We want to sell a chest of drawers that doubles as a baby changing table, about 5,000 a year. New parents have small bedrooms and don't want furniture that's useless after two years. So the top needs a raised edge, at least 60 mm high, round a standard 760 x 460 mm mat (sold separately, with 50 mm rolls along its sides). Later that edge comes off and leaves a plain chest, with nothing sticking up and no holes in the top surface. Until then it must stay put, even when someone lifts one end of the empty chest by it.

The parent stands in front with one hand on the baby and opens a drawer with the other, left or right. We want three drawers, each with at least 25 litres of space and 5 kg in it. They should open at least 250 mm, stop by themselves, and need no more than 30 N from one hand all the way. They must still open with a 15 kg child lying on top. Put the changing surface 750 to 950 mm above the floor, and leave 75 mm clear underneath for the vacuum cleaner. It gets wiped with a damp cloth every day.

It stands against a wall and may take up 950 mm of width and 600 mm of depth, handles included. Toddlers climb: with all three loaded drawers open and a 25 kg child on one of the fronts, the chest must not come over. It ships flat, in boxes no bigger than 1,000 x 600 mm, and parents build it with household tools. Two people have to be able to move it, so keep it under 50 kg empty.

The designer's answer:

**Fitting a mat, a parent and a wall**

The mat decides the plan. Laid end-on to the parent, its 760 mm and two 15 mm rims would make the chest 790 deep, and I have 600. So it lies along the wall, on a top 797 wide and 500 deep. The edge round it encloses 800 x 470 mm. The top's surface is at 845 mm, near the middle of the allowed range.

Below it stand two sides, 740 mm apart inside, on legs that leave 87 mm clear. Three equal fronts, 734 x 242 mm, sit between them with 3 mm gaps at the sides, 3.5 between fronts and 3 under the top.

That last gap sets the top's thickness. A 15 kg child is 150 N. As a point load at mid-span on 22 mm board (E = 3,000 MPa) it gives 150 x 740³ / (48 x 3,000 x 443,700) = 0.95 mm of sag. A 15 mm top would sag 3.0 mm and rest on the drawer front. With its own weight and creep I estimate up to 2.0 mm for the 22 mm top, so the drawer stays free.

**Board**

Everything flat is MDF. Solid pine moves about 1% across the grain between seasons, so a 242 mm front would use over 2 mm of its 3.5 mm gap. MDF moves far less, and its routed edges take lacquer. What gets wiped has 120 µm of sealer, primer and top coat; hidden pieces get a 30 µm sealer of the same colour.

Sides and top are 22 mm, fronts, rails, drawer supports and edge pieces 15, drawer boxes 12, backs and drawer bottoms 3. That is 0.051 m³, or 38 kg at 750 kg/m³, and fittings bring it to about 42 kg. Making the 12 and 15 mm pieces from 22 mm board too would add nearly 10 kg and break the 50 kg limit.

**An edge to hold, then leave**

Screwing the edge down, or standing it on pegs, leaves holes in the top surface. A frame that merely drops over the top comes away when someone lifts by it. So I make a loose frame whose two end pieces reach 22 mm down over the top's ends, with 1.5 mm of gap each. Near each corner a bought spring pin latches into a steel socket set flush in the top's end.

The pins are bevelled below, so the frame clicks on from above. Above the bevel they are straight and lock in shear. Each stands 3.5 mm into its socket, and still 2 mm when the frame is pushed hard to one side.

Lifting one end of the empty chest takes about 210 N, or 105 N a pin. The smallest section of board in that path lies below the pin's hole, 4.85 mm high and 12 deep: 105 / (2 x 4.85 x 12) = 0.9 MPa. To release the frame, a plastic card goes up the gap under each of the four pins and wedges it back. The frame then lifts straight off.

The frame stands 70 mm above the top. Its front and rear rails are 15 mm thick; at 20 mm the mat would have no play left.

**Drawers for one hand**

A parent standing at the middle has a centre handle right in front of their legs. I fit two per front, 410 mm apart, so either hand finds one beside the body. They are bought stainless pulls at 128 mm centres.

For runners I compare full-extension ball slides with roller runners, both 400 mm long. Three loaded drawers weigh about 309 N. At 400 mm of travel they put about 69 N·m over the front glides, against 62 N·m from the carcass, and the chest falls without any child. Roller runners usually stop at 300 mm, which gives 38 N·m. I take those, with 12.75 mm of room a side, but order them with the stop at 255 mm, which gives 24 N·m and a lighter pull. They are rated 40 kg, because a loaded drawer with a 25 kg child on it is too much for the usual 25 kg runners.

The box is 690.5 x 400 mm inside and 117 mm deep above its bottom: 32 litres. A 60 mm wide support under the middle carries the 3 mm bottom.

**The climbing toddler**

A 25 kg child on an open front adds about 64 N·m. With the loaded drawers' 24, less the carcass's 62, some 26 N·m is left over. Ballast behind the drawers, 443 mm from the front glides, would take 6 kg just to balance that, and bring the chest to 48 kg. A child leaning out by 50 mm adds another 12 N·m, and the 2 kg still allowed would hold only 9. So the wall has to do it.

Two nylon straps run from the upper rear rail to screws 64 mm lower in the wall, across a 15 mm gap. Because they slope down, they draw taut as soon as the back rises. Their line passes 620 mm from the front glides, so together they hold 42 N, or 61 N with the child leaning out. With the edge taken off, the carcass gives about 5 N·m less, and the 61 N becomes 70 N. If a child at one end puts it all on one strap, that is up to 5.6 MPa at its hole, against about 40 MPa for damp nylon. The wall screws are driven from inside, through 20 mm holes in the back, with the top drawer out.

**Made in batches, packed flat**

At 5,000 a year I want no tooling for individual panels. Sides, top, fronts and frame pieces are routed and bored. That asks for inside corners larger than the cutter (10 mm radius at the legs), stopped grooves with round ends, and at least 3 mm left under blind holes in 15 mm board. Rails, supports and drawer boxes are sawn, grooved and bored. One cross rail serves three places.

A one-piece back would be about 780 x 734 mm and too wide for the box, so it comes in two equal halves, joined by a PVC strip of H-section, extruded and sawn to length. The biggest panels are then 820 x 475 and 797 x 500 mm.

Joints are bought 15 mm cams with bolts and beech dowels. They need a screwdriver and come apart again. Runners, handles, pins, sockets, glides, straps and screws are bought too.

**Order of assembly**

1. Runners, glides and cam bolts go on the sides; three rails join them; the top drops on and is locked.
2. One back half is screwed on, then the strip and the other half. These keep the carcass square.
3. The straps are bolted on and the chest is fixed to the wall.
4. Each drawer's back, support and sides are screwed together, the bottom slides in from the front, and the front is cammed on. Drawers go in lowest first.
5. The frame is joined round the top. Its pins and the sockets are already glued in at the works.

**Check against the brief**

- Room: met, 830 mm wide and 523 mm from wall to handles.
- Surface, edge and floor clearance: met at 845, 70 and 87 mm. The mat fits.
- Drawer space and travel: met, 32 litres and 255 mm to a stop. The 5 kg, spread out, bends the bottom's 315 mm spans at 1.5 MPa; MDF bears over 20.
- Pull of 30 N: met by the sum, at 20 N. Out at the usual 300 mm, the wheels would carry about 470 N; at 5% drag that is 24 N if pulled evenly. From one handle, 205 mm off centre on wheels 78 mm apart, side friction of 0.1 would raise it to about 50 N. With handles beside the body, the runners therefore stop at 255 mm: wheels 123 mm apart carry about 265 N, and the pull is 0.05 x 265 / (1 - 0.2 x 205 / 123) = 20 N. It is to be measured on the 40 kg runners, which may drag more; 30 N allows them 7.5%. The sum leaves out their self-closing action, so the first pull from shut is to be measured too.
- Opening under a 15 kg child: met, with about 1 mm left. A carer who also leans hard on the front edge can close the gap; the sag under that load is still to be worked out, and the gap widened to suit.
- Edge stays on when lifted: not yet shown. The 0.9 MPa is an average; the pin's leverage raises it at the mouth of the hole, and the socket may split the top's edge. Both must be worked out against the board's strength; the glued pins are to be tested, as is release with a card.
- Plain chest afterwards: met. Only the flush sockets in the top's ends remain.
- Climbing child: met by the sum for the straps. The hold in each kind of wall is to be tested. Unstrapped, the chest tips, and there the need is missed: a lock, still to be worked out, must keep the lower drawers shut and the top one out until the chest is fixed to the wall. Child and loaded drawer come to 25 + 10.5 = 35.5 kg, within the runners' 40 kg. But that rating is for a load spread over the drawer, so with a child on the open front a drawer may still be damaged and drop the child. The runners are to be tested with the child's weight there; they may cost more than 25 kg ones.
- Mass: met, about 42 kg.
- Boxes and tools: panels fit. The wall needs a drill and the strap nuts a spanner or pliers.
- Damp wiping: lacquer to be tested.

One more weak spot: the frame's long rails are held only at their ends. Pushed outward with 100 N at the middle, one bows 100 x 800³ / (48 x 3,000 x 19,690) = 18 mm. The wall backs the rear one, but the front one must be made stiffer before release, by thickening it outward, away from the mat.

**Drawers not yet safe to climb**

The model that follows has no lock yet. The lock, and the test of the runners with a child's weight on the open front, hold up release. So do the stiffer front rail of the edge and the proof that the edge stays on when lifted.

design.py (build123d, millimetres) builds the pieces and their assembly, and ends with product, the parts list, where each made piece names the folder of its shop programs. Its other words: bodies: what moves as one, the first standing still; joins: how the copies of a body hold; joints: a tree, each at 0 in the pose drawn; after: joints that move first; holds_by: the pair that keeps a setting, or hand, or load; stops: copies that meet at the end of a range; order: each copy with the way it comes from, and how far; show: about six seconds of the product at work; comes_out: pulls right out; prop: only held or worked on; carries: the load of its use; yearly: how many are made in a year; spec: the ratings, loads, sizes and flows of such a product.

FILE: design.py
"""Three-drawer flat-pack chest with a lift-off changing frame."""
from math import sqrt

from build123d import *


THICK, BOARD, THIN, SHEET = 22, 15, 12, 3
EDGE_R, CORNER_R = 1, 1.5

# Carcass: y = 0 is the sides' front edge
INNER = 740
SIDE_H, SIDE_D = 820, 475
LEG_H, LEG_D = 84, 90
LEG_R = 10
GLIDE_D, GLIDE_H, GLIDE_IN, GLIDE_RECESS = 16, 3, 12, 1
TOP_W, TOP_D = 797, 500
TOP_LIP = 7  # overhang at the front
BASE_Z = GLIDE_H + LEG_H
TOP_Z = GLIDE_H + SIDE_H
TOP_BOLT_IN = 45
RAIL_W, SET_BACK = 70, 2
BACK_W, BACK_H, BACK_PLAY = 389, TOP_Z - BASE_Z, 1
BACK_PITCH, BACK_ROWS, BACK_COLUMNS = 120, 6, 3
STRIP_W, STRIP_WALL, STRIP_GAP = 16, 1, 0.5

# Two anti-tip straps run from the upper rear rail down to the wall, so that tipping draws them taut at once
STRAP_W, STRAP_T, STRAP_HOLE, STRAP_X, STRAP_DROP = 15, 1.2, 4.5, 240, 64
ACCESS_D = 20  # the wall screws are driven from inside through the backs, with the top drawer out
PLUG_D, PLUG_L = 6, 40  # the wall screw runs right through its plug and spreads all of it
WALL_GAP = TOP_D - TOP_LIP - SIDE_D - SHEET

# Drawers: y = 0 is the front's inner face, z = 0 the box's lower edge
FRONT_W, FRONT_H, FRONT_GAP = 734, 242, 3.5  # nearly even gaps, with 3 under the top for its sag
BOX_UP, BOX_H, BOX_D, BOX_TAIL = 35, 140, 400, 8
GROOVE_Z, GROOVE_W, GROOVE_DEEP, BOTTOM_PLAY = 20, 3.5, 6, 0.5
BOX_DOWEL_Z, SUPPORT_W = 76, 60
HANDLE_D, HANDLE_OUT, HANDLE_X = 10, 25, 205
HANDLE_CC, HANDLE_HOLE = 128, 5  # standard handle centres, for M4 screws
HANDLE_THREAD = 12
HANDLE_Z = FRONT_H / 2 - BOX_UP

# Roller runners, 400 long with the standard 12.5 to 13 a side and holes on the 32 mm system
RUNNER_L, RUNNER_SPACE, RUNNER_T, STROKE = 400, 12.75, 1.2, 255  # stopped 45 early, for a light pull from one handle
RUNNER_HOLES = (35, 195, 355)
WHEEL_D, WHEEL_W, WHEEL_PLAY, WHEEL_Y, AXLE_D = 19, 8, 1.5, 11, 6
TRACK_W, TRACK_Z, TRACK_MOUTH, STOP_H, STOP_L = 10, 27, 60, 4, 5
BOX_W, BOX_L = INNER - 2 * (RUNNER_SPACE + THIN), BOX_D + THIN + BOX_TAIL

# Changing frame, and the standard 760 x 460 mat that lies in it
FRAME_W, RIM_H = 800, 70
FRAME_LIFT = 120
MAT_W, MAT_D, MAT_H, BOLSTER_W, BOLSTER_H, HEAD_H = 760, 460, 20, 70, 50, 60

# Spring pins near the frame's corners latch in steel sockets that lie flush in the top's ends
PIN_CC, PIN_D, PIN_L, PIN_RAMP, PIN_PLAY = 440, 10, 11, 30, 0.1
PIN_OUT = 5  # its stroke; 3.5 of it stands in the socket, and 2 with the frame pushed hard to one side
SLEEVE_D, SLEEVE_L, KEY, KEY_IN = 12, 12, 1.6, 4
SOCKET_D, SOCKET_L, SOCKET_BORE, SOCKET_DEEP = 12.7, 20, 11, 6

# Knock-down fittings to the 32 mm system: 15 mm cams at 34 from the edge
GRID = 32
CAM_D, CAM_IN, CAM_DEEP = 15, 34, {BOARD: 12, THIN: 9.5}
CAM_RAMP_R, CAM_THROW, CAM_SLOT = 5, 1.5, 3.7
BOLT_D, BOLT_HOLE, BOLT_THREAD, BOLT_PASSAGE, BOLT_HEAD, BOLT_HEAD_L = 6, 5, 11, 8, 6.5, 3
DOWEL_L, DOWEL_D, BOX_DOWEL_D = 30, 8, 6
DOWEL_IN = {DOWEL_D: 11, BOX_DOWEL_D: 8}
SPARE, TIGHT = 0.5, 0.08
BORE_PLAY = 0.3  # round a fitting, with room for lacquer or glue

# Screws as (diameter, length), and their holes
SMALL_SCREW, RUNNER_SCREW, BOX_SCREW = (3, 15), (3.5, 16), (3.5, 35)
HANDLE_SCREW, STRAP_SCREW, WALL_SCREW = (4, 25), (4, 30), (4.2, 50)
PILOT = {3: 2, 3.5: 2.5, 4.2: 3}
CLEARANCE, PAN_D, PAN_H = 0.2, 8, 3.1
WASHER_D, WASHER_BORE, WASHER_T = 12, 4.3, 1
NUT_AF, NUT_HEX, NUT_H = 7, 3.2, 5

X, Y, Z = Vector(1, 0, 0), Vector(0, 1, 0), Vector(0, 0, 1)
LEFT, RIGHT = HANDS = (-1, 1)
LOW, MID, HIGH = Align.MIN, Align.CENTER, Align.MAX


def spot(point, out):
    """A hole or fastener; its z points out of the face that it enters."""
    return Plane(point, z_dir=out).location


def joint(point, into, face):
    """A cam joint on the seam; x runs along the bolt, z toward the face that shows the cam."""
    return Plane(point, x_dir=into, z_dir=face).location


def each(places, spots):
    return [place * s for place in places for s in spots]


def bolts(joints):
    return each(joints, [Rot(Y=90)])


def seen_from(place, spots):
    return each([place.inverse()], spots)


# Where the pieces stand
SIDE = {h: Pos(h * INNER / 2, 0, 0) for h in HANDS}
TOP = Pos(0, TOP_D / 2 - TOP_LIP, TOP_Z)
RAILS = [Pos(0, BOARD + SET_BACK + RAIL_W / 2, BASE_Z + BOARD / 2) * Rot(X=180),
         *[Pos(0, SIDE_D - BOARD / 2, z) * Rot(X=90) for z in (BASE_Z + RAIL_W / 2, TOP_Z - RAIL_W / 2)]]
BACK = Pos(0, SIDE_D, BASE_Z + BACK_H / 2)
BACKS = [BACK, BACK * Rot(Y=180)]
STRAPS = [Pos(h * STRAP_X, SIDE_D + SHEET, TOP_Z - RAIL_W / 2) * Rot(X=-90) for h in HANDS]
GLIDES = {h: [Pos(h * (INNER + THICK) / 2, y, GLIDE_H) for y in (GLIDE_IN, SIDE_D - GLIDE_IN)] for h in HANDS}
DRAWERS = [Pos(0, BOARD, BASE_Z + BOX_UP + k * (FRONT_H + FRONT_GAP)) for k in range(3)]
RUNNER = {h: Pos(h * INNER / 2, SET_BACK, 0) for h in HANDS}
BOX_SIDE = {h: Pos(h * BOX_W / 2, 0, 0) for h in HANDS}
BOX_BACK = Pos(0, BOX_D, 0)
BOTTOM = Pos(0, BOX_D / 2, GROOVE_Z)
SUPPORT = Pos(0, 0, GROOVE_Z - BOARD / 2)
HANDLES = [Pos(h * HANDLE_X, -BOARD - HANDLE_OUT, HANDLE_Z) for h in HANDS]
FRAME_SIDE = {h: TOP * Rot(Z=90 - 90 * h) * Pos(FRAME_W / 2, 0, 0) for h in HANDS}
FRAME_RAILS = [TOP * Rot(Z=a) * Pos(0, (BOARD - TOP_D) / 2, THICK + RIM_H / 2) * Rot(X=-90) for a in (0, 180)]
PINS = {h: [TOP * Plane((h * FRAME_W / 2, s * PIN_CC / 2, THICK / 2), x_dir=Z, z_dir=-h * X).location for s in HANDS] for h in HANDS}
SOCKETS = {h: [TOP * spot((h * TOP_W / 2, s * PIN_CC / 2, THICK / 2), h * X) for s in HANDS] for h in HANDS}


# Where the fittings sit
def rail_joint(length, hand):
    return joint((hand * length / 2, GRID / 2, 0), -hand * X, Z)


def rail_dowel(length, hand):
    return spot((hand * length / 2, -GRID / 2, 0), -hand * X)


RAIL_JOINTS = {h: each(RAILS, [rail_joint(INNER, h)]) for h in HANDS}
RAIL_DOWELS = {h: each(RAILS, [rail_dowel(INNER, h)]) for h in HANDS}
TOP_JOINTS = {h: [joint((h * (INNER + BOARD) / 2, y, TOP_Z), -Z, -h * X) for y in (TOP_BOLT_IN, SIDE_D - TOP_BOLT_IN)] for h in HANDS}
TOP_DOWELS = {h: [spot((h * (INNER + THICK) / 2, y, TOP_Z), -Z) for y in (TOP_BOLT_IN + GRID, SIDE_D - TOP_BOLT_IN - GRID)] for h in HANDS}
FRAME_JOINTS = {h: [rail * rail_joint(FRAME_W, s * h) for rail, s in zip(FRAME_RAILS, (1, -1))] for h in HANDS}
FRAME_DOWELS = {h: [rail * rail_dowel(FRAME_W, s * h) for rail, s in zip(FRAME_RAILS, (1, -1))] for h in HANDS}
STRAP_HEADS = each(STRAPS, [Pos(Z=STRAP_T)])
STRAP_NUTS = each(STRAPS, [spot((0, 0, -SHEET - BOARD), -Z)])
WALL_HEADS = each(STRAPS, [spot((0, STRAP_DROP, WALL_GAP - STRAP_T), -Z)])
BACK_X = [(k + 0.5) * BACK_PITCH for k in range(BACK_COLUMNS)]
BACK_Z = [(k - (BACK_ROWS - 1) / 2) * BACK_PITCH for k in range(BACK_ROWS)]
BACK_SCREWS = [*[spot(((INNER + THICK) / 2, SHEET, z), Y) for z in BACK_Z],
               *[spot((x, SHEET, s * (BACK_H - RAIL_W) / 2), Y) for x in BACK_X for s in HANDS]]
GLIDE_SCREW = spot((0, 0, GLIDE_RECESS - GLIDE_H), -Z)
TRACK_SCREWS = {h: [spot((-h * RUNNER_T, y, WHEEL_D / 2), -h * X) for y in RUNNER_HOLES] for h in HANDS}  # flush, clear of the wheel
ANGLE_SCREWS = {h: [spot((-h * (RUNNER_SPACE + THIN / 2), y, -RUNNER_SCREW[0] / 2), -Z) for y in RUNNER_HOLES] for h in HANDS}
BOX_FIX_Z = (BOX_DOWEL_Z - GRID, BOX_DOWEL_Z + GRID)
BOX_JOINTS = {h: [joint((h * (BOX_W + THIN) / 2, 0, z), Y, h * X) for z in BOX_FIX_Z] for h in HANDS}
FRONT_DOWEL = {h: spot((h * (BOX_W + THIN) / 2, 0, BOX_DOWEL_Z), Y) for h in HANDS}
REAR_DOWEL = {h: spot((h * BOX_W / 2, BOX_D + THIN / 2, BOX_DOWEL_Z), -h * X) for h in HANDS}
BOX_SCREWS = {h: [spot((h * (BOX_W / 2 + THIN), BOX_D + THIN / 2, z), h * X) for z in BOX_FIX_Z] for h in HANDS}
SUPPORT_JOINT = SUPPORT * joint((GRID / 2, 0, 0), Y, -Z)
SUPPORT_DOWEL = SUPPORT * spot((-GRID / 2, 0, 0), Y)
SUPPORT_SCREWS = [SUPPORT * spot((h * GRID / 2, BOX_D + THIN, 0), Y) for h in HANDS]
FRONT_JOINTS = [*BOX_JOINTS[LEFT], *BOX_JOINTS[RIGHT], SUPPORT_JOINT]
FRONT_DOWELS = [*FRONT_DOWEL.values(), SUPPORT_DOWEL]
HANDLE_SCREWS = each(HANDLES, [spot((h * HANDLE_CC / 2, HANDLE_OUT + BOARD, 0), Y) for h in HANDS])


# Features that the panels share
def holes(spots, d, depth):
    with Locations(*spots):
        Hole(d / 2, depth)


def bolt_holes(joints):
    holes(bolts(joints), BOLT_HOLE, BOLT_THREAD + SPARE)


def cam_holes(joints, board):
    holes(each(joints, [Pos(CAM_IN, 0, board / 2)]), CAM_D, CAM_DEEP[board])
    holes(bolts(joints), BOLT_PASSAGE, CAM_IN - CAM_RAMP_R)


def face_dowel_holes(spots, d):
    holes(spots, d, DOWEL_IN[d] + 2 * SPARE)


def edge_dowel_holes(spots, d):
    holes(spots, d, DOWEL_L - DOWEL_IN[d])


def pilot_holes(spots, screw):
    holes(spots, PILOT[screw[0]], screw[1] + SPARE)


def countersunk_holes(spots, screw):
    with Locations(*spots):
        CounterSinkHole((screw[0] + CLEARANCE) / 2, screw[0], screw[1], 90)


def cross_recess(z, size):
    with Locations((0, 0, z)):
        for angle in (0, 90):
            Box(size, size / 5, size / 2, rotation=(0, 0, angle), mode=Mode.SUBTRACT)


def ease(panel, across):
    """Rounds the edges of both faces."""
    faces = panel.faces().sort_by(across)
    fillet(faces[0].edges() + faces[-1].edges(), EDGE_R)


# Carcass
def make_side(hand):
    with BuildPart() as side:
        with BuildSketch(Plane.YZ) as outline:
            with Locations((SIDE_D / 2, GLIDE_H)):
                Rectangle(SIDE_D, SIDE_H, align=(MID, LOW))
                Rectangle(SIDE_D - 2 * LEG_D, LEG_H, align=(MID, LOW), mode=Mode.SUBTRACT)
            fillet(outline.vertices().group_by(Axis.Y)[1], LEG_R)
            levels = outline.vertices().group_by(Axis.Y)
            fillet(levels[0] + levels[-1], CORNER_R)
        extrude(amount=THICK, dir=hand * X)
        ease(side, Axis.X)
        here = SIDE[hand]
        cam_holes(seen_from(here, TOP_JOINTS[hand]), BOARD)
        edge_dowel_holes(seen_from(here, TOP_DOWELS[hand]), DOWEL_D)
        bolt_holes(seen_from(here, RAIL_JOINTS[hand]))
        face_dowel_holes(seen_from(here, RAIL_DOWELS[hand]), DOWEL_D)
        with Locations(*seen_from(here, each(each(DRAWERS, [RUNNER[hand]]), TRACK_SCREWS[hand]))):
            CounterSinkHole(PILOT[RUNNER_SCREW[0]] / 2, RUNNER_SCREW[0] + CLEARANCE, RUNNER_SCREW[1] + SPARE, 90)
        pilot_holes(seen_from(here, each(BACKS, BACK_SCREWS[:BACK_ROWS])), SMALL_SCREW)
        pilot_holes(seen_from(here, each(GLIDES[hand], [GLIDE_SCREW])), SMALL_SCREW)
    return side.part


def make_top():
    with BuildPart() as top:
        with BuildSketch():
            RectangleRounded(TOP_W, TOP_D, CORNER_R)
        extrude(amount=THICK)
        ease(top, Axis.Z)
        for hand in HANDS:
            bolt_holes(seen_from(TOP, TOP_JOINTS[hand]))
            face_dowel_holes(seen_from(TOP, TOP_DOWELS[hand]), DOWEL_D)
            holes(seen_from(TOP, SOCKETS[hand]), SOCKET_D + BORE_PLAY, SOCKET_L)
    return top.part


def make_cross_rail():
    with BuildPart() as rail:
        Box(INNER, RAIL_W, BOARD)
        cam_holes([rail_joint(INNER, h) for h in HANDS], BOARD)
        edge_dowel_holes([rail_dowel(INNER, h) for h in HANDS], DOWEL_D)
        holes([Pos(h * x, 0, BOARD / 2) for x in BACK_X for h in HANDS], PILOT[SMALL_SCREW[0]], BOARD)
        holes([Pos(h * STRAP_X, 0, BOARD / 2) for h in HANDS], STRAP_HOLE, BOARD)
    return rail.part


def make_back():
    with BuildPart() as back:
        with Locations((STRIP_WALL / 2 + STRIP_GAP, 0, 0)):
            Box(BACK_W, SHEET, BACK_H - 2 * BACK_PLAY, align=(LOW, LOW, MID))
        countersunk_holes(BACK_SCREWS, SMALL_SCREW)
        for d, drop in ((STRAP_HOLE, 0), (ACCESS_D, STRAP_DROP)):  # at both ends, so that one piece serves left and right
            holes([spot((STRAP_X, SHEET, s * ((BACK_H - RAIL_W) / 2 - drop)), Y) for s in HANDS], d, SHEET)
    return back.part


def make_back_strip():
    with BuildPart() as strip:
        with BuildSketch():
            RectangleRounded(STRIP_W, GROOVE_W + 2 * STRIP_WALL, 0.4)
            with GridLocations(STRIP_W + STRIP_WALL, 0, 2, 1):
                RectangleRounded(STRIP_W, GROOVE_W, 0.4, mode=Mode.SUBTRACT)
        extrude(amount=BACK_H / 2 - RAIL_W - STRIP_GAP, both=True)
    return strip.part


# Drawer
def make_drawer_front():
    with BuildPart() as front:
        with BuildSketch(Plane.XZ):
            with Locations((0, HANDLE_Z)):
                RectangleRounded(FRONT_W, FRONT_H, CORNER_R)
        extrude(amount=BOARD)
        ease(front, Axis.Y)
        with BuildSketch(Plane.XZ):  # stopped groove for the bottom
            with Locations((0, GROOVE_Z + GROOVE_W / 2)):
                SlotCenterToCenter(BOX_W + 2 * GROOVE_DEEP, GROOVE_W)
        extrude(amount=GROOVE_DEEP, mode=Mode.SUBTRACT)
        bolt_holes(FRONT_JOINTS)
        face_dowel_holes(FRONT_DOWELS, BOX_DOWEL_D)
        holes(HANDLE_SCREWS, HANDLE_HOLE, BOARD)
    return front.part


def make_drawer_side(hand):
    outward = LOW if hand == RIGHT else HIGH
    with BuildPart() as side:
        Box(THIN, BOX_L, BOX_H, align=(outward, LOW, LOW))
        fillet(side.edges().filter_by(Axis.Y).group_by(Axis.Z)[-1], EDGE_R)
        with Locations((0, 0, GROOVE_Z)):
            Box(GROOVE_DEEP, BOX_L, GROOVE_W, align=(outward, LOW, LOW), mode=Mode.SUBTRACT)
        here = BOX_SIDE[hand]
        cam_holes(seen_from(here, BOX_JOINTS[hand]), THIN)
        edge_dowel_holes(seen_from(here, [FRONT_DOWEL[hand]]), BOX_DOWEL_D)
        face_dowel_holes(seen_from(here, [REAR_DOWEL[hand]]), BOX_DOWEL_D)
        countersunk_holes(seen_from(here, BOX_SCREWS[hand]), BOX_SCREW)
        pilot_holes(seen_from(here, each([RUNNER[hand]], ANGLE_SCREWS[hand])), RUNNER_SCREW)
    return side.part


def make_drawer_back():
    with BuildPart() as back:
        Box(BOX_W, THIN, BOX_H, align=(MID, LOW, LOW))
        fillet(back.edges().filter_by(Axis.X).group_by(Axis.Z)[-1], EDGE_R)
        with Locations((0, 0, GROOVE_Z)):
            Box(BOX_W, GROOVE_DEEP, GROOVE_W, align=(MID, LOW, LOW), mode=Mode.SUBTRACT)
        edge_dowel_holes(seen_from(BOX_BACK, REAR_DOWEL.values()), BOX_DOWEL_D)
        pilot_holes(seen_from(BOX_BACK, BOX_SCREWS[LEFT] + BOX_SCREWS[RIGHT]), BOX_SCREW)
        countersunk_holes(seen_from(BOX_BACK, SUPPORT_SCREWS), BOX_SCREW)
    return back.part


def make_drawer_bottom():
    lap = GROOVE_DEEP - BOTTOM_PLAY
    with BuildPart() as bottom:
        Box(BOX_W + 2 * lap, BOX_D + 2 * lap, SHEET, align=(MID, MID, LOW))
    return bottom.part


def make_bottom_support():
    with BuildPart() as support:
        Box(SUPPORT_W, BOX_D, BOARD, align=(MID, LOW, MID))
        cam_holes(seen_from(SUPPORT, [SUPPORT_JOINT]), BOARD)
        edge_dowel_holes(seen_from(SUPPORT, [SUPPORT_DOWEL]), BOX_DOWEL_D)
        pilot_holes(seen_from(SUPPORT, SUPPORT_SCREWS), BOX_SCREW)
    return support.part


# Changing frame
def make_frame_rail():
    with BuildPart() as rail:
        with BuildSketch():
            RectangleRounded(FRAME_W, RIM_H, CORNER_R)
        extrude(amount=BOARD / 2, both=True)
        ease(rail, Axis.Z)
        cam_holes([rail_joint(FRAME_W, h) for h in HANDS], BOARD)
        edge_dowel_holes([rail_dowel(FRAME_W, h) for h in HANDS], DOWEL_D)
    return rail.part


def make_frame_side():
    with BuildPart() as side:
        with BuildSketch(Plane.YZ):
            RectangleRounded(TOP_D, THICK + RIM_H, CORNER_R, align=(MID, LOW))
        extrude(amount=BOARD)
        ease(side, Axis.X)
        here = FRAME_SIDE[RIGHT]
        bolt_holes(seen_from(here, FRAME_JOINTS[RIGHT]))
        face_dowel_holes(seen_from(here, FRAME_DOWELS[RIGHT]), DOWEL_D)
        holes(seen_from(here, PINS[RIGHT]), SLEEVE_D + BORE_PLAY, SLEEVE_L)
    return side.part


# Bought parts
def make_handle():
    """A mitred pull in one piece, with blunted corners."""
    with BuildPart() as handle:
        with BuildLine() as path:
            Polyline((0, 0), (HANDLE_CC / 2, 0), (HANDLE_CC / 2, HANDLE_OUT))
        with BuildSketch(Plane.YZ):
            Circle(HANDLE_D / 2)
        sweep(path=path.line, transition=Transition.RIGHT)
        split(bisect_by=Plane(((HANDLE_CC + HANDLE_D) / 2 - EDGE_R, -HANDLE_D / 2, 0), z_dir=(1, -1, 0)), keep=Keep.BOTTOM)
        holes([spot((HANDLE_CC / 2, HANDLE_OUT, 0), Y)], HANDLE_SCREW[0], HANDLE_THREAD)
        mirror(about=Plane.YZ)
    return handle.part


def make_runner_track(hand):
    """The cabinet member: a channel, shut at the rear, with a wheel at the front."""
    with BuildPart() as track:
        with Locations((0, 0, -RUNNER_T)):
            Box(TRACK_W, RUNNER_L, WHEEL_D + WHEEL_PLAY + 2 * RUNNER_T, align=LOW)
        with Locations((RUNNER_T, 0, 0)):
            Box(TRACK_W, RUNNER_L - RUNNER_T, WHEEL_D + WHEEL_PLAY, align=LOW, mode=Mode.SUBTRACT)
            Box(TRACK_W, TRACK_MOUTH, TRACK_Z, align=LOW, mode=Mode.SUBTRACT)
        with Locations(spot((RUNNER_SPACE - RUNNER_T - SPARE, WHEEL_Y, TRACK_Z - WHEEL_D / 2), -X)):
            Cylinder(WHEEL_D / 2, WHEEL_W, align=(MID, MID, LOW))
            Cylinder(AXLE_D / 2, RUNNER_SPACE - RUNNER_T - SPARE, align=(MID, MID, LOW))
        countersunk_holes(TRACK_SCREWS[LEFT], RUNNER_SCREW)
    return track.part if hand == LEFT else mirror(track.part, Plane.YZ)

def make_runner_angle(hand):
    """The drawer member: a Z-section with a wheel at the rear and, under its top flange, a stop too steep for the fixed wheel to climb."""
    stop_y = WHEEL_Y + STROKE + sqrt(STOP_H * (WHEEL_D - STOP_H))
    with BuildPart() as angle:
        with Locations((RUNNER_SPACE - RUNNER_T, 0, -RUNNER_T)):
            Box(THIN + RUNNER_T, RUNNER_L, RUNNER_T, align=LOW)
            Box(RUNNER_T, RUNNER_L, TRACK_Z + RUNNER_T, align=LOW)
        with Locations((RUNNER_SPACE, 0, TRACK_Z)):
            Box(TRACK_W, RUNNER_L, RUNNER_T, align=(HIGH, LOW, LOW))
        with Locations((RUNNER_SPACE, stop_y, TRACK_Z)):
            Box(TRACK_W, STOP_L, STOP_H, align=(HIGH, LOW, HIGH))
        with Locations(spot((2 * RUNNER_T, RUNNER_L - RUNNER_T - WHEEL_D / 2, WHEEL_D / 2), X)):
            Cylinder(WHEEL_D / 2, WHEEL_W, align=(MID, MID, LOW))
            Cylinder(AXLE_D / 2, RUNNER_SPACE - 2 * RUNNER_T, align=(MID, MID, LOW))
        countersunk_holes(ANGLE_SCREWS[LEFT], RUNNER_SCREW)
    return angle.part if hand == LEFT else mirror(angle.part, Plane.YZ)


def make_cam(board):
    """Drawn locked: the bolt comes from -x, and its mouth has been turned away to +x."""
    head_room = BOLT_HEAD / 2 + CLEARANCE
    with BuildPart() as cam:
        with Locations((0, 0, board / 2)):
            Cylinder((CAM_D - BORE_PLAY) / 2, CAM_DEEP[board], align=(MID, MID, HIGH))
        cross_recess(board / 2, 7)
        with BuildSketch(Plane.XY.offset(head_room)):
            with Locations((CAM_THROW, 0)):
                Circle(CAM_RAMP_R)
                Rectangle(CAM_D, 2 * head_room, align=(LOW, MID))
        extrude(amount=-CAM_D, mode=Mode.SUBTRACT)
        with Locations((0, -head_room, 0)):
            Box(CAM_D, CAM_D, CAM_SLOT, align=(MID, LOW, MID), mode=Mode.SUBTRACT)
    return cam.part

def make_cam_bolt():
    hook = CAM_IN + CAM_THROW - sqrt(CAM_RAMP_R**2 - (BOLT_HEAD**2 - CAM_SLOT**2) / 4)
    with BuildPart() as bolt:
        Cylinder(BOLT_D / 2, BOLT_THREAD, align=(MID, MID, HIGH))
        Cylinder((BOLT_PASSAGE - BORE_PLAY) / 2, CAM_IN - CAM_D / 2 - 2, align=(MID, MID, LOW))
        Cylinder((CAM_SLOT - CLEARANCE) / 2, hook, align=(MID, MID, LOW))
        with Locations((0, 0, hook)):
            Cylinder(BOLT_HEAD / 2, BOLT_HEAD_L, align=(MID, MID, LOW))
        cross_recess(hook + BOLT_HEAD_L, 4)
    return bolt.part


def make_dowel(d):
    with BuildPart() as dowel:
        with Locations((0, 0, -DOWEL_IN[d])):
            Cylinder((d + TIGHT) / 2, DOWEL_L, align=(MID, MID, LOW))
        chamfer(dowel.edges().filter_by(GeomType.CIRCLE), 0.8)
    return dowel.part


def make_wood_screw(d, length):
    with BuildPart() as screw:
        with BuildSketch(Plane.XZ):
            Polygon((0, 0), (0, -length), (d / 25, -length), (d / 2, 1.2 * d - length), (d / 2, -d / 2), (d, 0), align=None)
        revolve(axis=Axis.Z)
        cross_recess(0, d)
    return screw.part


def make_pan_screw(d, length):
    with BuildPart() as screw:
        Cylinder(PAN_D / 2, PAN_H, align=(MID, MID, LOW))
        fillet(screw.edges().sort_by(Axis.Z)[-1], 1.7)
        Cylinder(d / 2, length, align=(MID, MID, HIGH))
        cross_recess(PAN_H, d)
    return screw.part


def make_washer():
    with BuildPart() as washer:
        Cylinder(WASHER_D / 2, WASHER_T, align=(MID, MID, LOW))
        Hole(WASHER_BORE / 2)
    return washer.part


def make_nut():
    with BuildPart() as nut:
        with BuildSketch():
            RegularPolygon(NUT_AF / 2, 6, major_radius=False)
        extrude(amount=NUT_HEX)
        Cylinder((NUT_AF - SPARE) / 2, NUT_H, align=(MID, MID, LOW))
        Hole(STRAP_SCREW[0] / 2)
    return nut.part


def make_wall_strap():
    """Drawn as it lies: z = 0 on the chest's back, y downward."""
    tab, far = STRAP_W / 2, WALL_GAP - STRAP_T
    with BuildPart() as strap:
        with BuildSketch(Plane.YZ):
            with BuildLine():
                Polyline((-tab, 0), (STRAP_W, 0), (STRAP_DROP - STRAP_W, far), (STRAP_DROP + tab, far), (STRAP_DROP + tab, WALL_GAP),
                         (STRAP_DROP - STRAP_W, WALL_GAP), (STRAP_W, STRAP_T), (-tab, STRAP_T), close=True)
            make_face()
        extrude(amount=tab, both=True)
        with Locations((0, 0), (0, STRAP_DROP)):
            Hole(STRAP_HOLE / 2)
    return strap.part


def make_wall_plug():
    with BuildPart() as plug:
        Cylinder(PLUG_D / 2, PLUG_L, align=(MID, MID, HIGH))
        Hole(PILOT[WALL_SCREW[0]] / 2)
    return plug.part


def make_glide():
    with BuildPart() as glide:
        Cylinder(GLIDE_D / 2, GLIDE_H, align=(MID, MID, HIGH))
        fillet(glide.edges().sort_by(Axis.Z)[0], 1)
        countersunk_holes([GLIDE_SCREW], SMALL_SCREW)
        holes([Pos(Z=-GLIDE_H)], 2 * SMALL_SCREW[0], GLIDE_RECESS)
    return glide.part


def make_pin_sleeve():
    """Its key keeps the plunger captive, with the ramp downward."""
    with BuildPart() as sleeve:
        Cylinder(SLEEVE_D / 2, SLEEVE_L, align=(MID, MID, HIGH))
        Hole((PIN_D + PIN_PLAY) / 2, PIN_L)
        with Locations((0, (PIN_D + PIN_PLAY) / 2, -KEY_IN)):
            Box(KEY, KEY, KEY)
    return sleeve.part


def make_pin_plunger():
    """x is up. The ramp below rides over the top's edge; the straight back above locks in shear.
    To free it, a card is pushed up the gap between frame and top: it wedges the ramp back, and stays pinched there."""
    with BuildPart() as plunger:
        with Locations((0, 0, PIN_OUT)):
            Cylinder(PIN_D / 2, PIN_L, align=(MID, MID, HIGH))
        split(bisect_by=Plane(Pos(X=-PIN_D / 2) * Rot(Y=-PIN_RAMP)), keep=Keep.BOTTOM)
        with Locations((0, PIN_D / 2, PIN_OUT / 2 - KEY_IN)):
            Box(KEY + PIN_PLAY, KEY, KEY + PIN_OUT, mode=Mode.SUBTRACT)
    return plunger.part


def make_pin_socket():
    with BuildPart() as socket:
        Cylinder(SOCKET_D / 2, SOCKET_L, align=(MID, MID, HIGH))
        Hole(SOCKET_BORE / 2, SOCKET_DEEP)
    return socket.part


def make_mat():
    # The head end stands highest, at the left
    with BuildPart() as mat:
        with Locations((MAT_W / 2, 0, 0)):
            Box(MAT_W - BOLSTER_W / 2, MAT_D - BOLSTER_W, MAT_H, align=(HIGH, MID, LOW))
        fillet(mat.edges(), MAT_H / 4)
        for centre, size in [(((BOLSTER_W - MAT_W) / 2, 0), (BOLSTER_W, MAT_D, HEAD_H)),
                             *[((0, s * (MAT_D - BOLSTER_W - 2) / 2), (MAT_W - 2, BOLSTER_W, BOLSTER_H)) for s in HANDS]]:
            with BuildPart() as bolster:
                with Locations(centre):
                    Box(*size, align=(MID, MID, LOW))
                fillet(bolster.edges(), MAT_H - 1)
    return mat.part


# Every copy of the pieces that are used in many places
CARCASS_JOINTS = [*RAIL_JOINTS[LEFT], *RAIL_JOINTS[RIGHT], *TOP_JOINTS[LEFT], *TOP_JOINTS[RIGHT]]
BOARD_JOINTS = [*CARCASS_JOINTS, *FRAME_JOINTS[LEFT], *FRAME_JOINTS[RIGHT], *each(DRAWERS, [SUPPORT_JOINT])]
THIN_JOINTS = each(DRAWERS, BOX_JOINTS[LEFT] + BOX_JOINTS[RIGHT])
AT = {
    "Cam": BOARD_JOINTS,
    "Drawer cam": THIN_JOINTS,
    "Cam bolt": bolts(BOARD_JOINTS + THIN_JOINTS),
    "Dowel": [s for group in (RAIL_DOWELS, TOP_DOWELS, FRAME_DOWELS) for h in HANDS for s in group[h]],
    "Drawer dowel": each(DRAWERS, [*FRONT_DOWELS, *REAR_DOWEL.values()]),
    "Back screw": each(BACKS, BACK_SCREWS),
    "Drawer screw": each(DRAWERS, [*BOX_SCREWS[LEFT], *BOX_SCREWS[RIGHT], *SUPPORT_SCREWS]),
    "Runner screw": each(DRAWERS, [RUNNER[h] * s for h in HANDS for s in TRACK_SCREWS[h] + ANGLE_SCREWS[h]]),
    "Handle": each(DRAWERS, HANDLES),
    "Washer": each(DRAWERS, HANDLE_SCREWS) + STRAP_HEADS + STRAP_NUTS + WALL_HEADS,
    "Handle screw": each(each(DRAWERS, HANDLE_SCREWS), [Pos(Z=WASHER_T)]),
    "Glide": GLIDES[LEFT] + GLIDES[RIGHT],
    "Glide screw": each(GLIDES[LEFT] + GLIDES[RIGHT], [GLIDE_SCREW]),
    **dict.fromkeys(["Pin sleeve", "Pin plunger"], PINS[LEFT] + PINS[RIGHT]),
    "Pin socket": SOCKETS[LEFT] + SOCKETS[RIGHT],
    "Wall strap": STRAPS,
    "Strap screw": each(STRAP_HEADS, [Pos(Z=WASHER_T)]),
    "Strap nut": each(STRAP_NUTS, [Pos(Z=WASHER_T)]),
    "Wall screw": each(WALL_HEADS, [Pos(Z=WASHER_T)]),
    "Wall plug": each(WALL_HEADS, [Pos(Z=-STRAP_T)]),
}


def placed(piece, places):
    return [place * piece for place in places]


if __name__ == "__main__":
    assembly = Compound(children=[
        SIDE[LEFT] * make_side(LEFT),  # Side left-1
        SIDE[RIGHT] * make_side(RIGHT),  # Side right-1
        TOP * make_top(),  # Top-1
        *placed(make_cross_rail(), RAILS),  # Cross rail
        *placed(make_back(), BACKS),  # Back
        BACK * Pos(Y=SHEET / 2) * make_back_strip(),  # Back strip-1
        *placed(make_drawer_front(), DRAWERS),  # Drawer front
        *placed(make_drawer_side(LEFT), each(DRAWERS, [BOX_SIDE[LEFT]])),  # Drawer side left
        *placed(make_drawer_side(RIGHT), each(DRAWERS, [BOX_SIDE[RIGHT]])),  # Drawer side right
        *placed(make_drawer_back(), each(DRAWERS, [BOX_BACK])),  # Drawer back
        *placed(make_drawer_bottom(), each(DRAWERS, [BOTTOM])),  # Drawer bottom
        *placed(make_bottom_support(), each(DRAWERS, [SUPPORT])),  # Bottom support
        *placed(make_handle(), AT["Handle"]),  # Handle
        *placed(make_frame_rail(), FRAME_RAILS),  # Frame rail
        *placed(make_frame_side(), FRAME_SIDE.values()),  # Frame side
        *placed(make_runner_track(LEFT), each(DRAWERS, [RUNNER[LEFT]])),  # Runner track left
        *placed(make_runner_track(RIGHT), each(DRAWERS, [RUNNER[RIGHT]])),  # Runner track right
        *placed(make_runner_angle(LEFT), each(DRAWERS, [RUNNER[LEFT]])),  # Runner angle left
        *placed(make_runner_angle(RIGHT), each(DRAWERS, [RUNNER[RIGHT]])),  # Runner angle right
        *placed(make_cam(BOARD), each(AT["Cam"], [Pos(X=CAM_IN)])),  # Cam
        *placed(make_cam(THIN), each(AT["Drawer cam"], [Pos(X=CAM_IN)])),  # Drawer cam
        *placed(make_cam_bolt(), AT["Cam bolt"]),  # Cam bolt
        *placed(make_dowel(DOWEL_D), AT["Dowel"]),  # Dowel
        *placed(make_dowel(BOX_DOWEL_D), AT["Drawer dowel"]),  # Drawer dowel
        *placed(make_wood_screw(*SMALL_SCREW), AT["Back screw"]),  # Back screw
        *placed(make_wood_screw(*BOX_SCREW), AT["Drawer screw"]),  # Drawer screw
        *placed(make_wood_screw(*RUNNER_SCREW), AT["Runner screw"]),  # Runner screw
        *placed(make_pan_screw(*HANDLE_SCREW), AT["Handle screw"]),  # Handle screw
        *placed(make_glide(), AT["Glide"]),  # Glide
        *placed(make_wood_screw(*SMALL_SCREW), AT["Glide screw"]),  # Glide screw
        *placed(make_pin_sleeve(), AT["Pin sleeve"]),  # Pin sleeve
        *placed(make_pin_plunger(), AT["Pin plunger"]),  # Pin plunger
        *placed(make_pin_socket(), AT["Pin socket"]),  # Pin socket
        *placed(make_washer(), AT["Washer"]),  # Washer
        *placed(make_wall_strap(), AT["Wall strap"]),  # Wall strap
        *placed(make_pan_screw(*STRAP_SCREW), AT["Strap screw"]),  # Strap screw
        *placed(make_nut(), AT["Strap nut"]),  # Strap nut
        *placed(make_pan_screw(*WALL_SCREW), AT["Wall screw"]),  # Wall screw
        *placed(make_wall_plug(), AT["Wall plug"]),  # Wall plug
        TOP * Pos(Z=THICK) * make_mat(),  # Changing mat-1
    ])


# Order of assembly, and what holds what
NAME = {LEFT: "left", RIGHT: "right"}


def called(piece, places):
    return [f"{piece}-{AT[piece].index(place) + 1}" for place in places]


def put(copies, way, travel=40):
    return {"put": copies, "from": list(way), "travel": travel}


def drive(piece, places):
    """Fasteners that go in side by side, each along its own axis."""
    return put(called(piece, places), places[0].z_axis.direction)


def lock(piece, joints):
    """Each cam drops over its bolt's head and is turned half a turn clockwise."""
    steps = []
    for cam, place in zip(called(piece, joints), joints):
        face = place.z_axis.direction
        steps.append({**put([cam], face, 15), "turn": {"at": list((place * Pos(X=CAM_IN)).position), "axis": list(face), "angle": 180}})
    return steps


def side_steps(hand):
    side = f"Side {NAME[hand]}-1"
    return [{"put": [side]},
            put([f"Runner track {NAME[hand]}-{k}" for k in (1, 2, 3)], -hand * X),
            drive("Runner screw", each(each(DRAWERS, [RUNNER[hand]]), TRACK_SCREWS[hand])),
            put(called("Glide", GLIDES[hand]), -Z), drive("Glide screw", each(GLIDES[hand], [GLIDE_SCREW])),
            drive("Cam bolt", bolts(RAIL_JOINTS[hand])),
            drive("Dowel", RAIL_DOWELS[hand])]


def carcass_steps():
    return [*side_steps(LEFT),
            put([f"Cross rail-{k}" for k in (1, 2, 3)], X),
            {"group": "right side", "steps": side_steps(RIGHT)}, put(["@right side"], X),
            *lock("Cam", RAIL_JOINTS[LEFT] + RAIL_JOINTS[RIGHT]),
            put(called("Dowel", TOP_DOWELS[LEFT] + TOP_DOWELS[RIGHT]), Z),
            {"group": "top", "steps": [{"put": ["Top-1"]}, *[drive("Pin socket", SOCKETS[h]) for h in HANDS],
                                       drive("Cam bolt", bolts(TOP_JOINTS[LEFT] + TOP_JOINTS[RIGHT]))]},
            put(["@top"], Z),
            *lock("Cam", TOP_JOINTS[LEFT] + TOP_JOINTS[RIGHT]),
            put(["Back-1"], Y), drive("Back screw", each(BACKS[:1], BACK_SCREWS)),
            {"put": ["Back strip-1"], "path": [[-STRIP_W, 0, 0], [0, 20, 0]]},
            {"put": ["Back-2"], "path": [[-STRIP_W, 0, 0], [0, 20, 0]]}, drive("Back screw", each(BACKS[1:], BACK_SCREWS)),
            drive("Wall strap", STRAPS), drive("Washer", STRAP_HEADS), drive("Strap screw", AT["Strap screw"]),
            drive("Washer", STRAP_NUTS), drive("Strap nut", AT["Strap nut"]),
            put(called("Wall plug", AT["Wall plug"]), Y), drive("Washer", WALL_HEADS),
            put(called("Wall screw", AT["Wall screw"]), -Y, WALL_SCREW[1] + 20)]


def drawer_steps(n):
    def here(spots):
        return each([DRAWERS[n - 1]], spots)

    front, back, support = f"Drawer front-{n}", f"Drawer back-{n}", f"Bottom support-{n}"
    side = {h: f"Drawer side {NAME[h]}-{n}" for h in HANDS}
    steps = [{"put": [back]}, put([support], -Y), drive("Drawer screw", here(SUPPORT_SCREWS))]
    for h in HANDS:
        steps += [put(called("Drawer dowel", here([REAR_DOWEL[h]])), h * X),
                  put([side[h]], h * X), drive("Drawer screw", here(BOX_SCREWS[h])),
                  put([f"Runner angle {NAME[h]}-{n}"], -Z), drive("Runner screw", here(each([RUNNER[h]], ANGLE_SCREWS[h])))]
    return [*steps, put([f"Drawer bottom-{n}"], -Y, BOX_D + 20),
            {"group": f"front {n}", "steps": [
                {"put": [front]},
                put(called("Handle", here(HANDLES)), -Y),
                drive("Washer", here(HANDLE_SCREWS)), drive("Handle screw", each(here(HANDLE_SCREWS), [Pos(Z=WASHER_T)])),
                drive("Cam bolt", bolts(here(FRONT_JOINTS))),
                drive("Drawer dowel", here(FRONT_DOWELS))]},
            put([f"@front {n}"], -Y),
            *lock("Drawer cam", here(BOX_JOINTS[LEFT] + BOX_JOINTS[RIGHT])), *lock("Cam", here([SUPPORT_JOINT]))]


def frame_side_steps(hand, side):
    return [{"put": [side]},
            *[put(called("Pin sleeve", [pin]) + called("Pin plunger", [pin]), -hand * X) for pin in PINS[hand]],
            drive("Cam bolt", bolts(FRAME_JOINTS[hand])),
            drive("Dowel", FRAME_DOWELS[hand])]


def frame_steps():
    """The frame is first joined round the top; from then on it comes off and clicks on whole."""
    steps = [put(["Frame rail-1", "Frame rail-2"], Z)]
    for n, h in enumerate(HANDS, 1):
        steps += [{"group": f"frame {NAME[h]}", "steps": frame_side_steps(h, f"Frame side-{n}")}, put([f"@frame {NAME[h]}"], h * X)]
    return steps + lock("Cam", FRAME_JOINTS[LEFT] + FRAME_JOINTS[RIGHT])


def copies_in(steps):
    return [c for step in steps for c in (copies_in(step["steps"]) if "steps" in step else step["put"]) if c[0] != "@"]


GROUPS = {"bottom drawer": drawer_steps(1), "middle drawer": drawer_steps(2), "top drawer": drawer_steps(3), "frame": frame_steps()}
DRAWER_NAMES = list(GROUPS)[:3]
PLUNGERS = dict(zip(called("Pin plunger", AT["Pin plunger"]), AT["Pin plunger"]))
PINS_BACK = {name.lower(): PIN_OUT for name in PLUNGERS}
# A drawer comes out by tilting its front up 2.5 degrees, which lifts the stop over the fixed wheel, and then by lifting
# its own wheel through the track's mouth; the tilt is left out of these straight moves
TO_MOUTH = RUNNER_L - TRACK_MOUTH + 10  # the travel that brings the drawer's own wheel under the mouth
UNHOOK = [[0, 10 - STROKE, 0], [0, 0, WHEEL_PLAY - 0.1], [0, STROKE - 10 - TO_MOUTH, 0], [0, 0, TRACK_Z], [0, -120, 0]]
LACQUER = "#b4ada3 paint"
PANELS = ["Side left", "Side right", "Top", "Cross rail", "Back", "Drawer front", "Drawer side left", "Drawer side right",
          "Drawer back", "Drawer bottom", "Bottom support", "Frame rail", "Frame side"]

product = {
    "name": "Three-drawer changing chest",
    "yearly": 5000,

    "pieces": {
        **{name: {"folder": name.lower().replace(" ", "_"), "material": "MDF", "finish": LACQUER} for name in PANELS},
        "Back strip": {"folder": "back_strip", "material": "PVC", "finish": "#b4ada3 plastic"},
        "Handle": {"bought": "mitred bar pull 10 mm, 128 centres, M4", "material": "stainless steel 304", "finish": "brushed stainless steel",
                   "threads": [{"male": False, "d": HANDLE_SCREW[0], "pitch": 0.7, "from": [h * HANDLE_CC / 2, HANDLE_OUT, 0],
                                "to": [h * HANDLE_CC / 2, HANDLE_OUT - HANDLE_THREAD, 0]} for h in HANDS]},
        **{f"Runner {member} {NAME[h]}": {"bought": f"self-closing roller drawer slide 400 mm, 40 kg, stop at {STROKE} mm, {NAME[h]} hand", "material": "steel", "finish": "white paint"}
           for member in ("track", "angle") for h in HANDS},
        "Cam": {"bought": "cam lock 15 x 12 for 15 mm board", "material": "zinc", "finish": "zinc"},
        "Drawer cam": {"bought": "cam lock 15 x 9.5 for 12 mm board", "material": "zinc", "finish": "zinc"},
        "Cam bolt": {"bought": "cam lock bolt 34 mm for a 5 mm hole", "material": "steel", "finish": "zinc steel",
                     "threads": [{"male": True, "d": BOLT_D, "pitch": -2, "from": [0, 0, 0], "to": [0, 0, -BOLT_THREAD]}]},
        "Dowel": {"bought": "fluted beech dowel 8 x 30", "material": "beech", "finish": "beech"},
        "Drawer dowel": {"bought": "fluted beech dowel 6 x 30", "material": "beech", "finish": "beech"},
        "Back screw": {"bought": "WOOD %gx%g" % SMALL_SCREW},
        "Drawer screw": {"bought": "WOOD %gx%g" % BOX_SCREW},
        "Runner screw": {"bought": "WOOD %gx%g" % RUNNER_SCREW},
        "Handle screw": {"bought": "ISO7045 M%gx%g" % HANDLE_SCREW},
        "Strap screw": {"bought": "ISO7045 M%gx%g" % STRAP_SCREW},
        "Strap nut": {"bought": "ISO10511 M%g" % STRAP_SCREW[0]},
        "Wall screw": {"bought": "TAPPING %gx%g" % WALL_SCREW},
        "Wall plug": {"bought": "nylon wall plug 6 x 40", "material": "PA6", "finish": "grey plastic"},
        "Washer": {"bought": "large washer ISO 7093 M4", "material": "steel", "finish": "zinc steel"},
        "Wall strap": {"bought": "nylon anti-tip strap 15 x 80", "material": "PA6", "finish": "white plastic"},
        "Glide": {"bought": "screw-on furniture glide 16 x 3", "material": "HDPE", "finish": "dark grey plastic"},
        "Glide screw": {"bought": "WOOD %gx%g" % SMALL_SCREW},
        **{name: {"bought": "drive-in spring latch pin 12 x 12, bevelled nose, 5 mm stroke, 6 N", "material": "steel", "finish": "zinc steel"} for name in ("Pin sleeve", "Pin plunger")},
        "Pin socket": {"bought": "strike socket 12.7 x 20 for a 10 mm latch pin", "material": "steel", "finish": "zinc steel"},
        "Changing mat": {"bought": "changing mat 760 x 460, foam in a PVC cover", "material": "PVC", "finish": "white plastic", "grams": 600, "prop": True},
    },
    "order": [*carcass_steps(),
              *[step for name in DRAWER_NAMES for step in ({"group": name, "steps": GROUPS[name]}, {"put": ["@" + name], "path": UNHOOK})],
              *GROUPS["frame"],
              put(["Changing mat-1"], Z, 100)],
    "bodies": {"carcass": [],
               **{name: [c for c in copies_in(steps) if c not in PLUNGERS] for name, steps in GROUPS.items()},
               **{name.lower(): [name] for name in PLUNGERS}},
    # Pins and sockets are glued in at the works; the dowels are captive between blind holes
    "joins": [*[[sleeve, f"Frame side-{n}", "glue"] for n, h in enumerate(HANDS, 1) for sleeve in called("Pin sleeve", PINS[h])],
              *[[socket, "Top-1", "glue"] for socket in called("Pin socket", AT["Pin socket"])],
              ["Changing mat-1", "Top-1", "rests"]],

    # A drawer runs between its stops; the lift that takes it right out is only in the order
    "joints": [*[{"name": name, "type": "slide", "on": "carcass", "moves": name, "at": list(place.position), "axis": [0, -1, 0], "range": [0, STROKE]}
                 for name, place in zip(DRAWER_NAMES, DRAWERS)],
               {"name": "frame", "type": "slide", "on": "carcass", "moves": "frame", "at": list(TOP.position), "axis": [0, 0, 1], "range": [0, FRAME_LIFT],
                "comes_out": True, "after": PINS_BACK, "holds_by": ["Pin plunger-1", "Pin socket-1"]},
               *[{"name": name.lower(), "type": "slide", "on": "frame", "moves": name.lower(), "at": list(pin.position), "axis": list(-pin.z_axis.direction), "range": [0, PIN_OUT]}
                 for name, pin in PLUNGERS.items()]],
    "stops": [*[{"joint": name, "at": end, "between": [f"Runner angle left-{n}", f"Runner track left-{n}"]} for n, name in enumerate(DRAWER_NAMES, 1) for end in (0, STROKE)],
              {"joint": "frame", "at": 0, "between": ["Frame rail-1", "Top-1"]}],
    "show": [{"move": {"top drawer": STROKE}, "seconds": 1},
             {"move": {"top drawer": 0, "middle drawer": STROKE}, "seconds": 1},
             {"move": {"middle drawer": 0, "bottom drawer": STROKE}, "seconds": 1},
             {"move": {"bottom drawer": 0, **PINS_BACK}, "seconds": 1},
             {"move": {"frame": FRAME_LIFT}, "seconds": 1},
             {"move": {"frame": 0}, "seconds": 1},
             {"move": dict.fromkeys(PINS_BACK, 0), "seconds": 0.2}],
    # A child of 15 kg, and 5 kg in each drawer
    "carries": [{"on": ["Top-1"], "newtons": 150}, {"on": [f"Drawer bottom-{n}" for n in (1, 2, 3)], "newtons": 150}],
    "spec": {"size": [830, None, 920], "grams": 45500,
             # One end of the chest is lifted by the frame
             "loads": [{"on": "Frame side-2", "newtons": 210, "way": [0, 0, 1]}]},
}
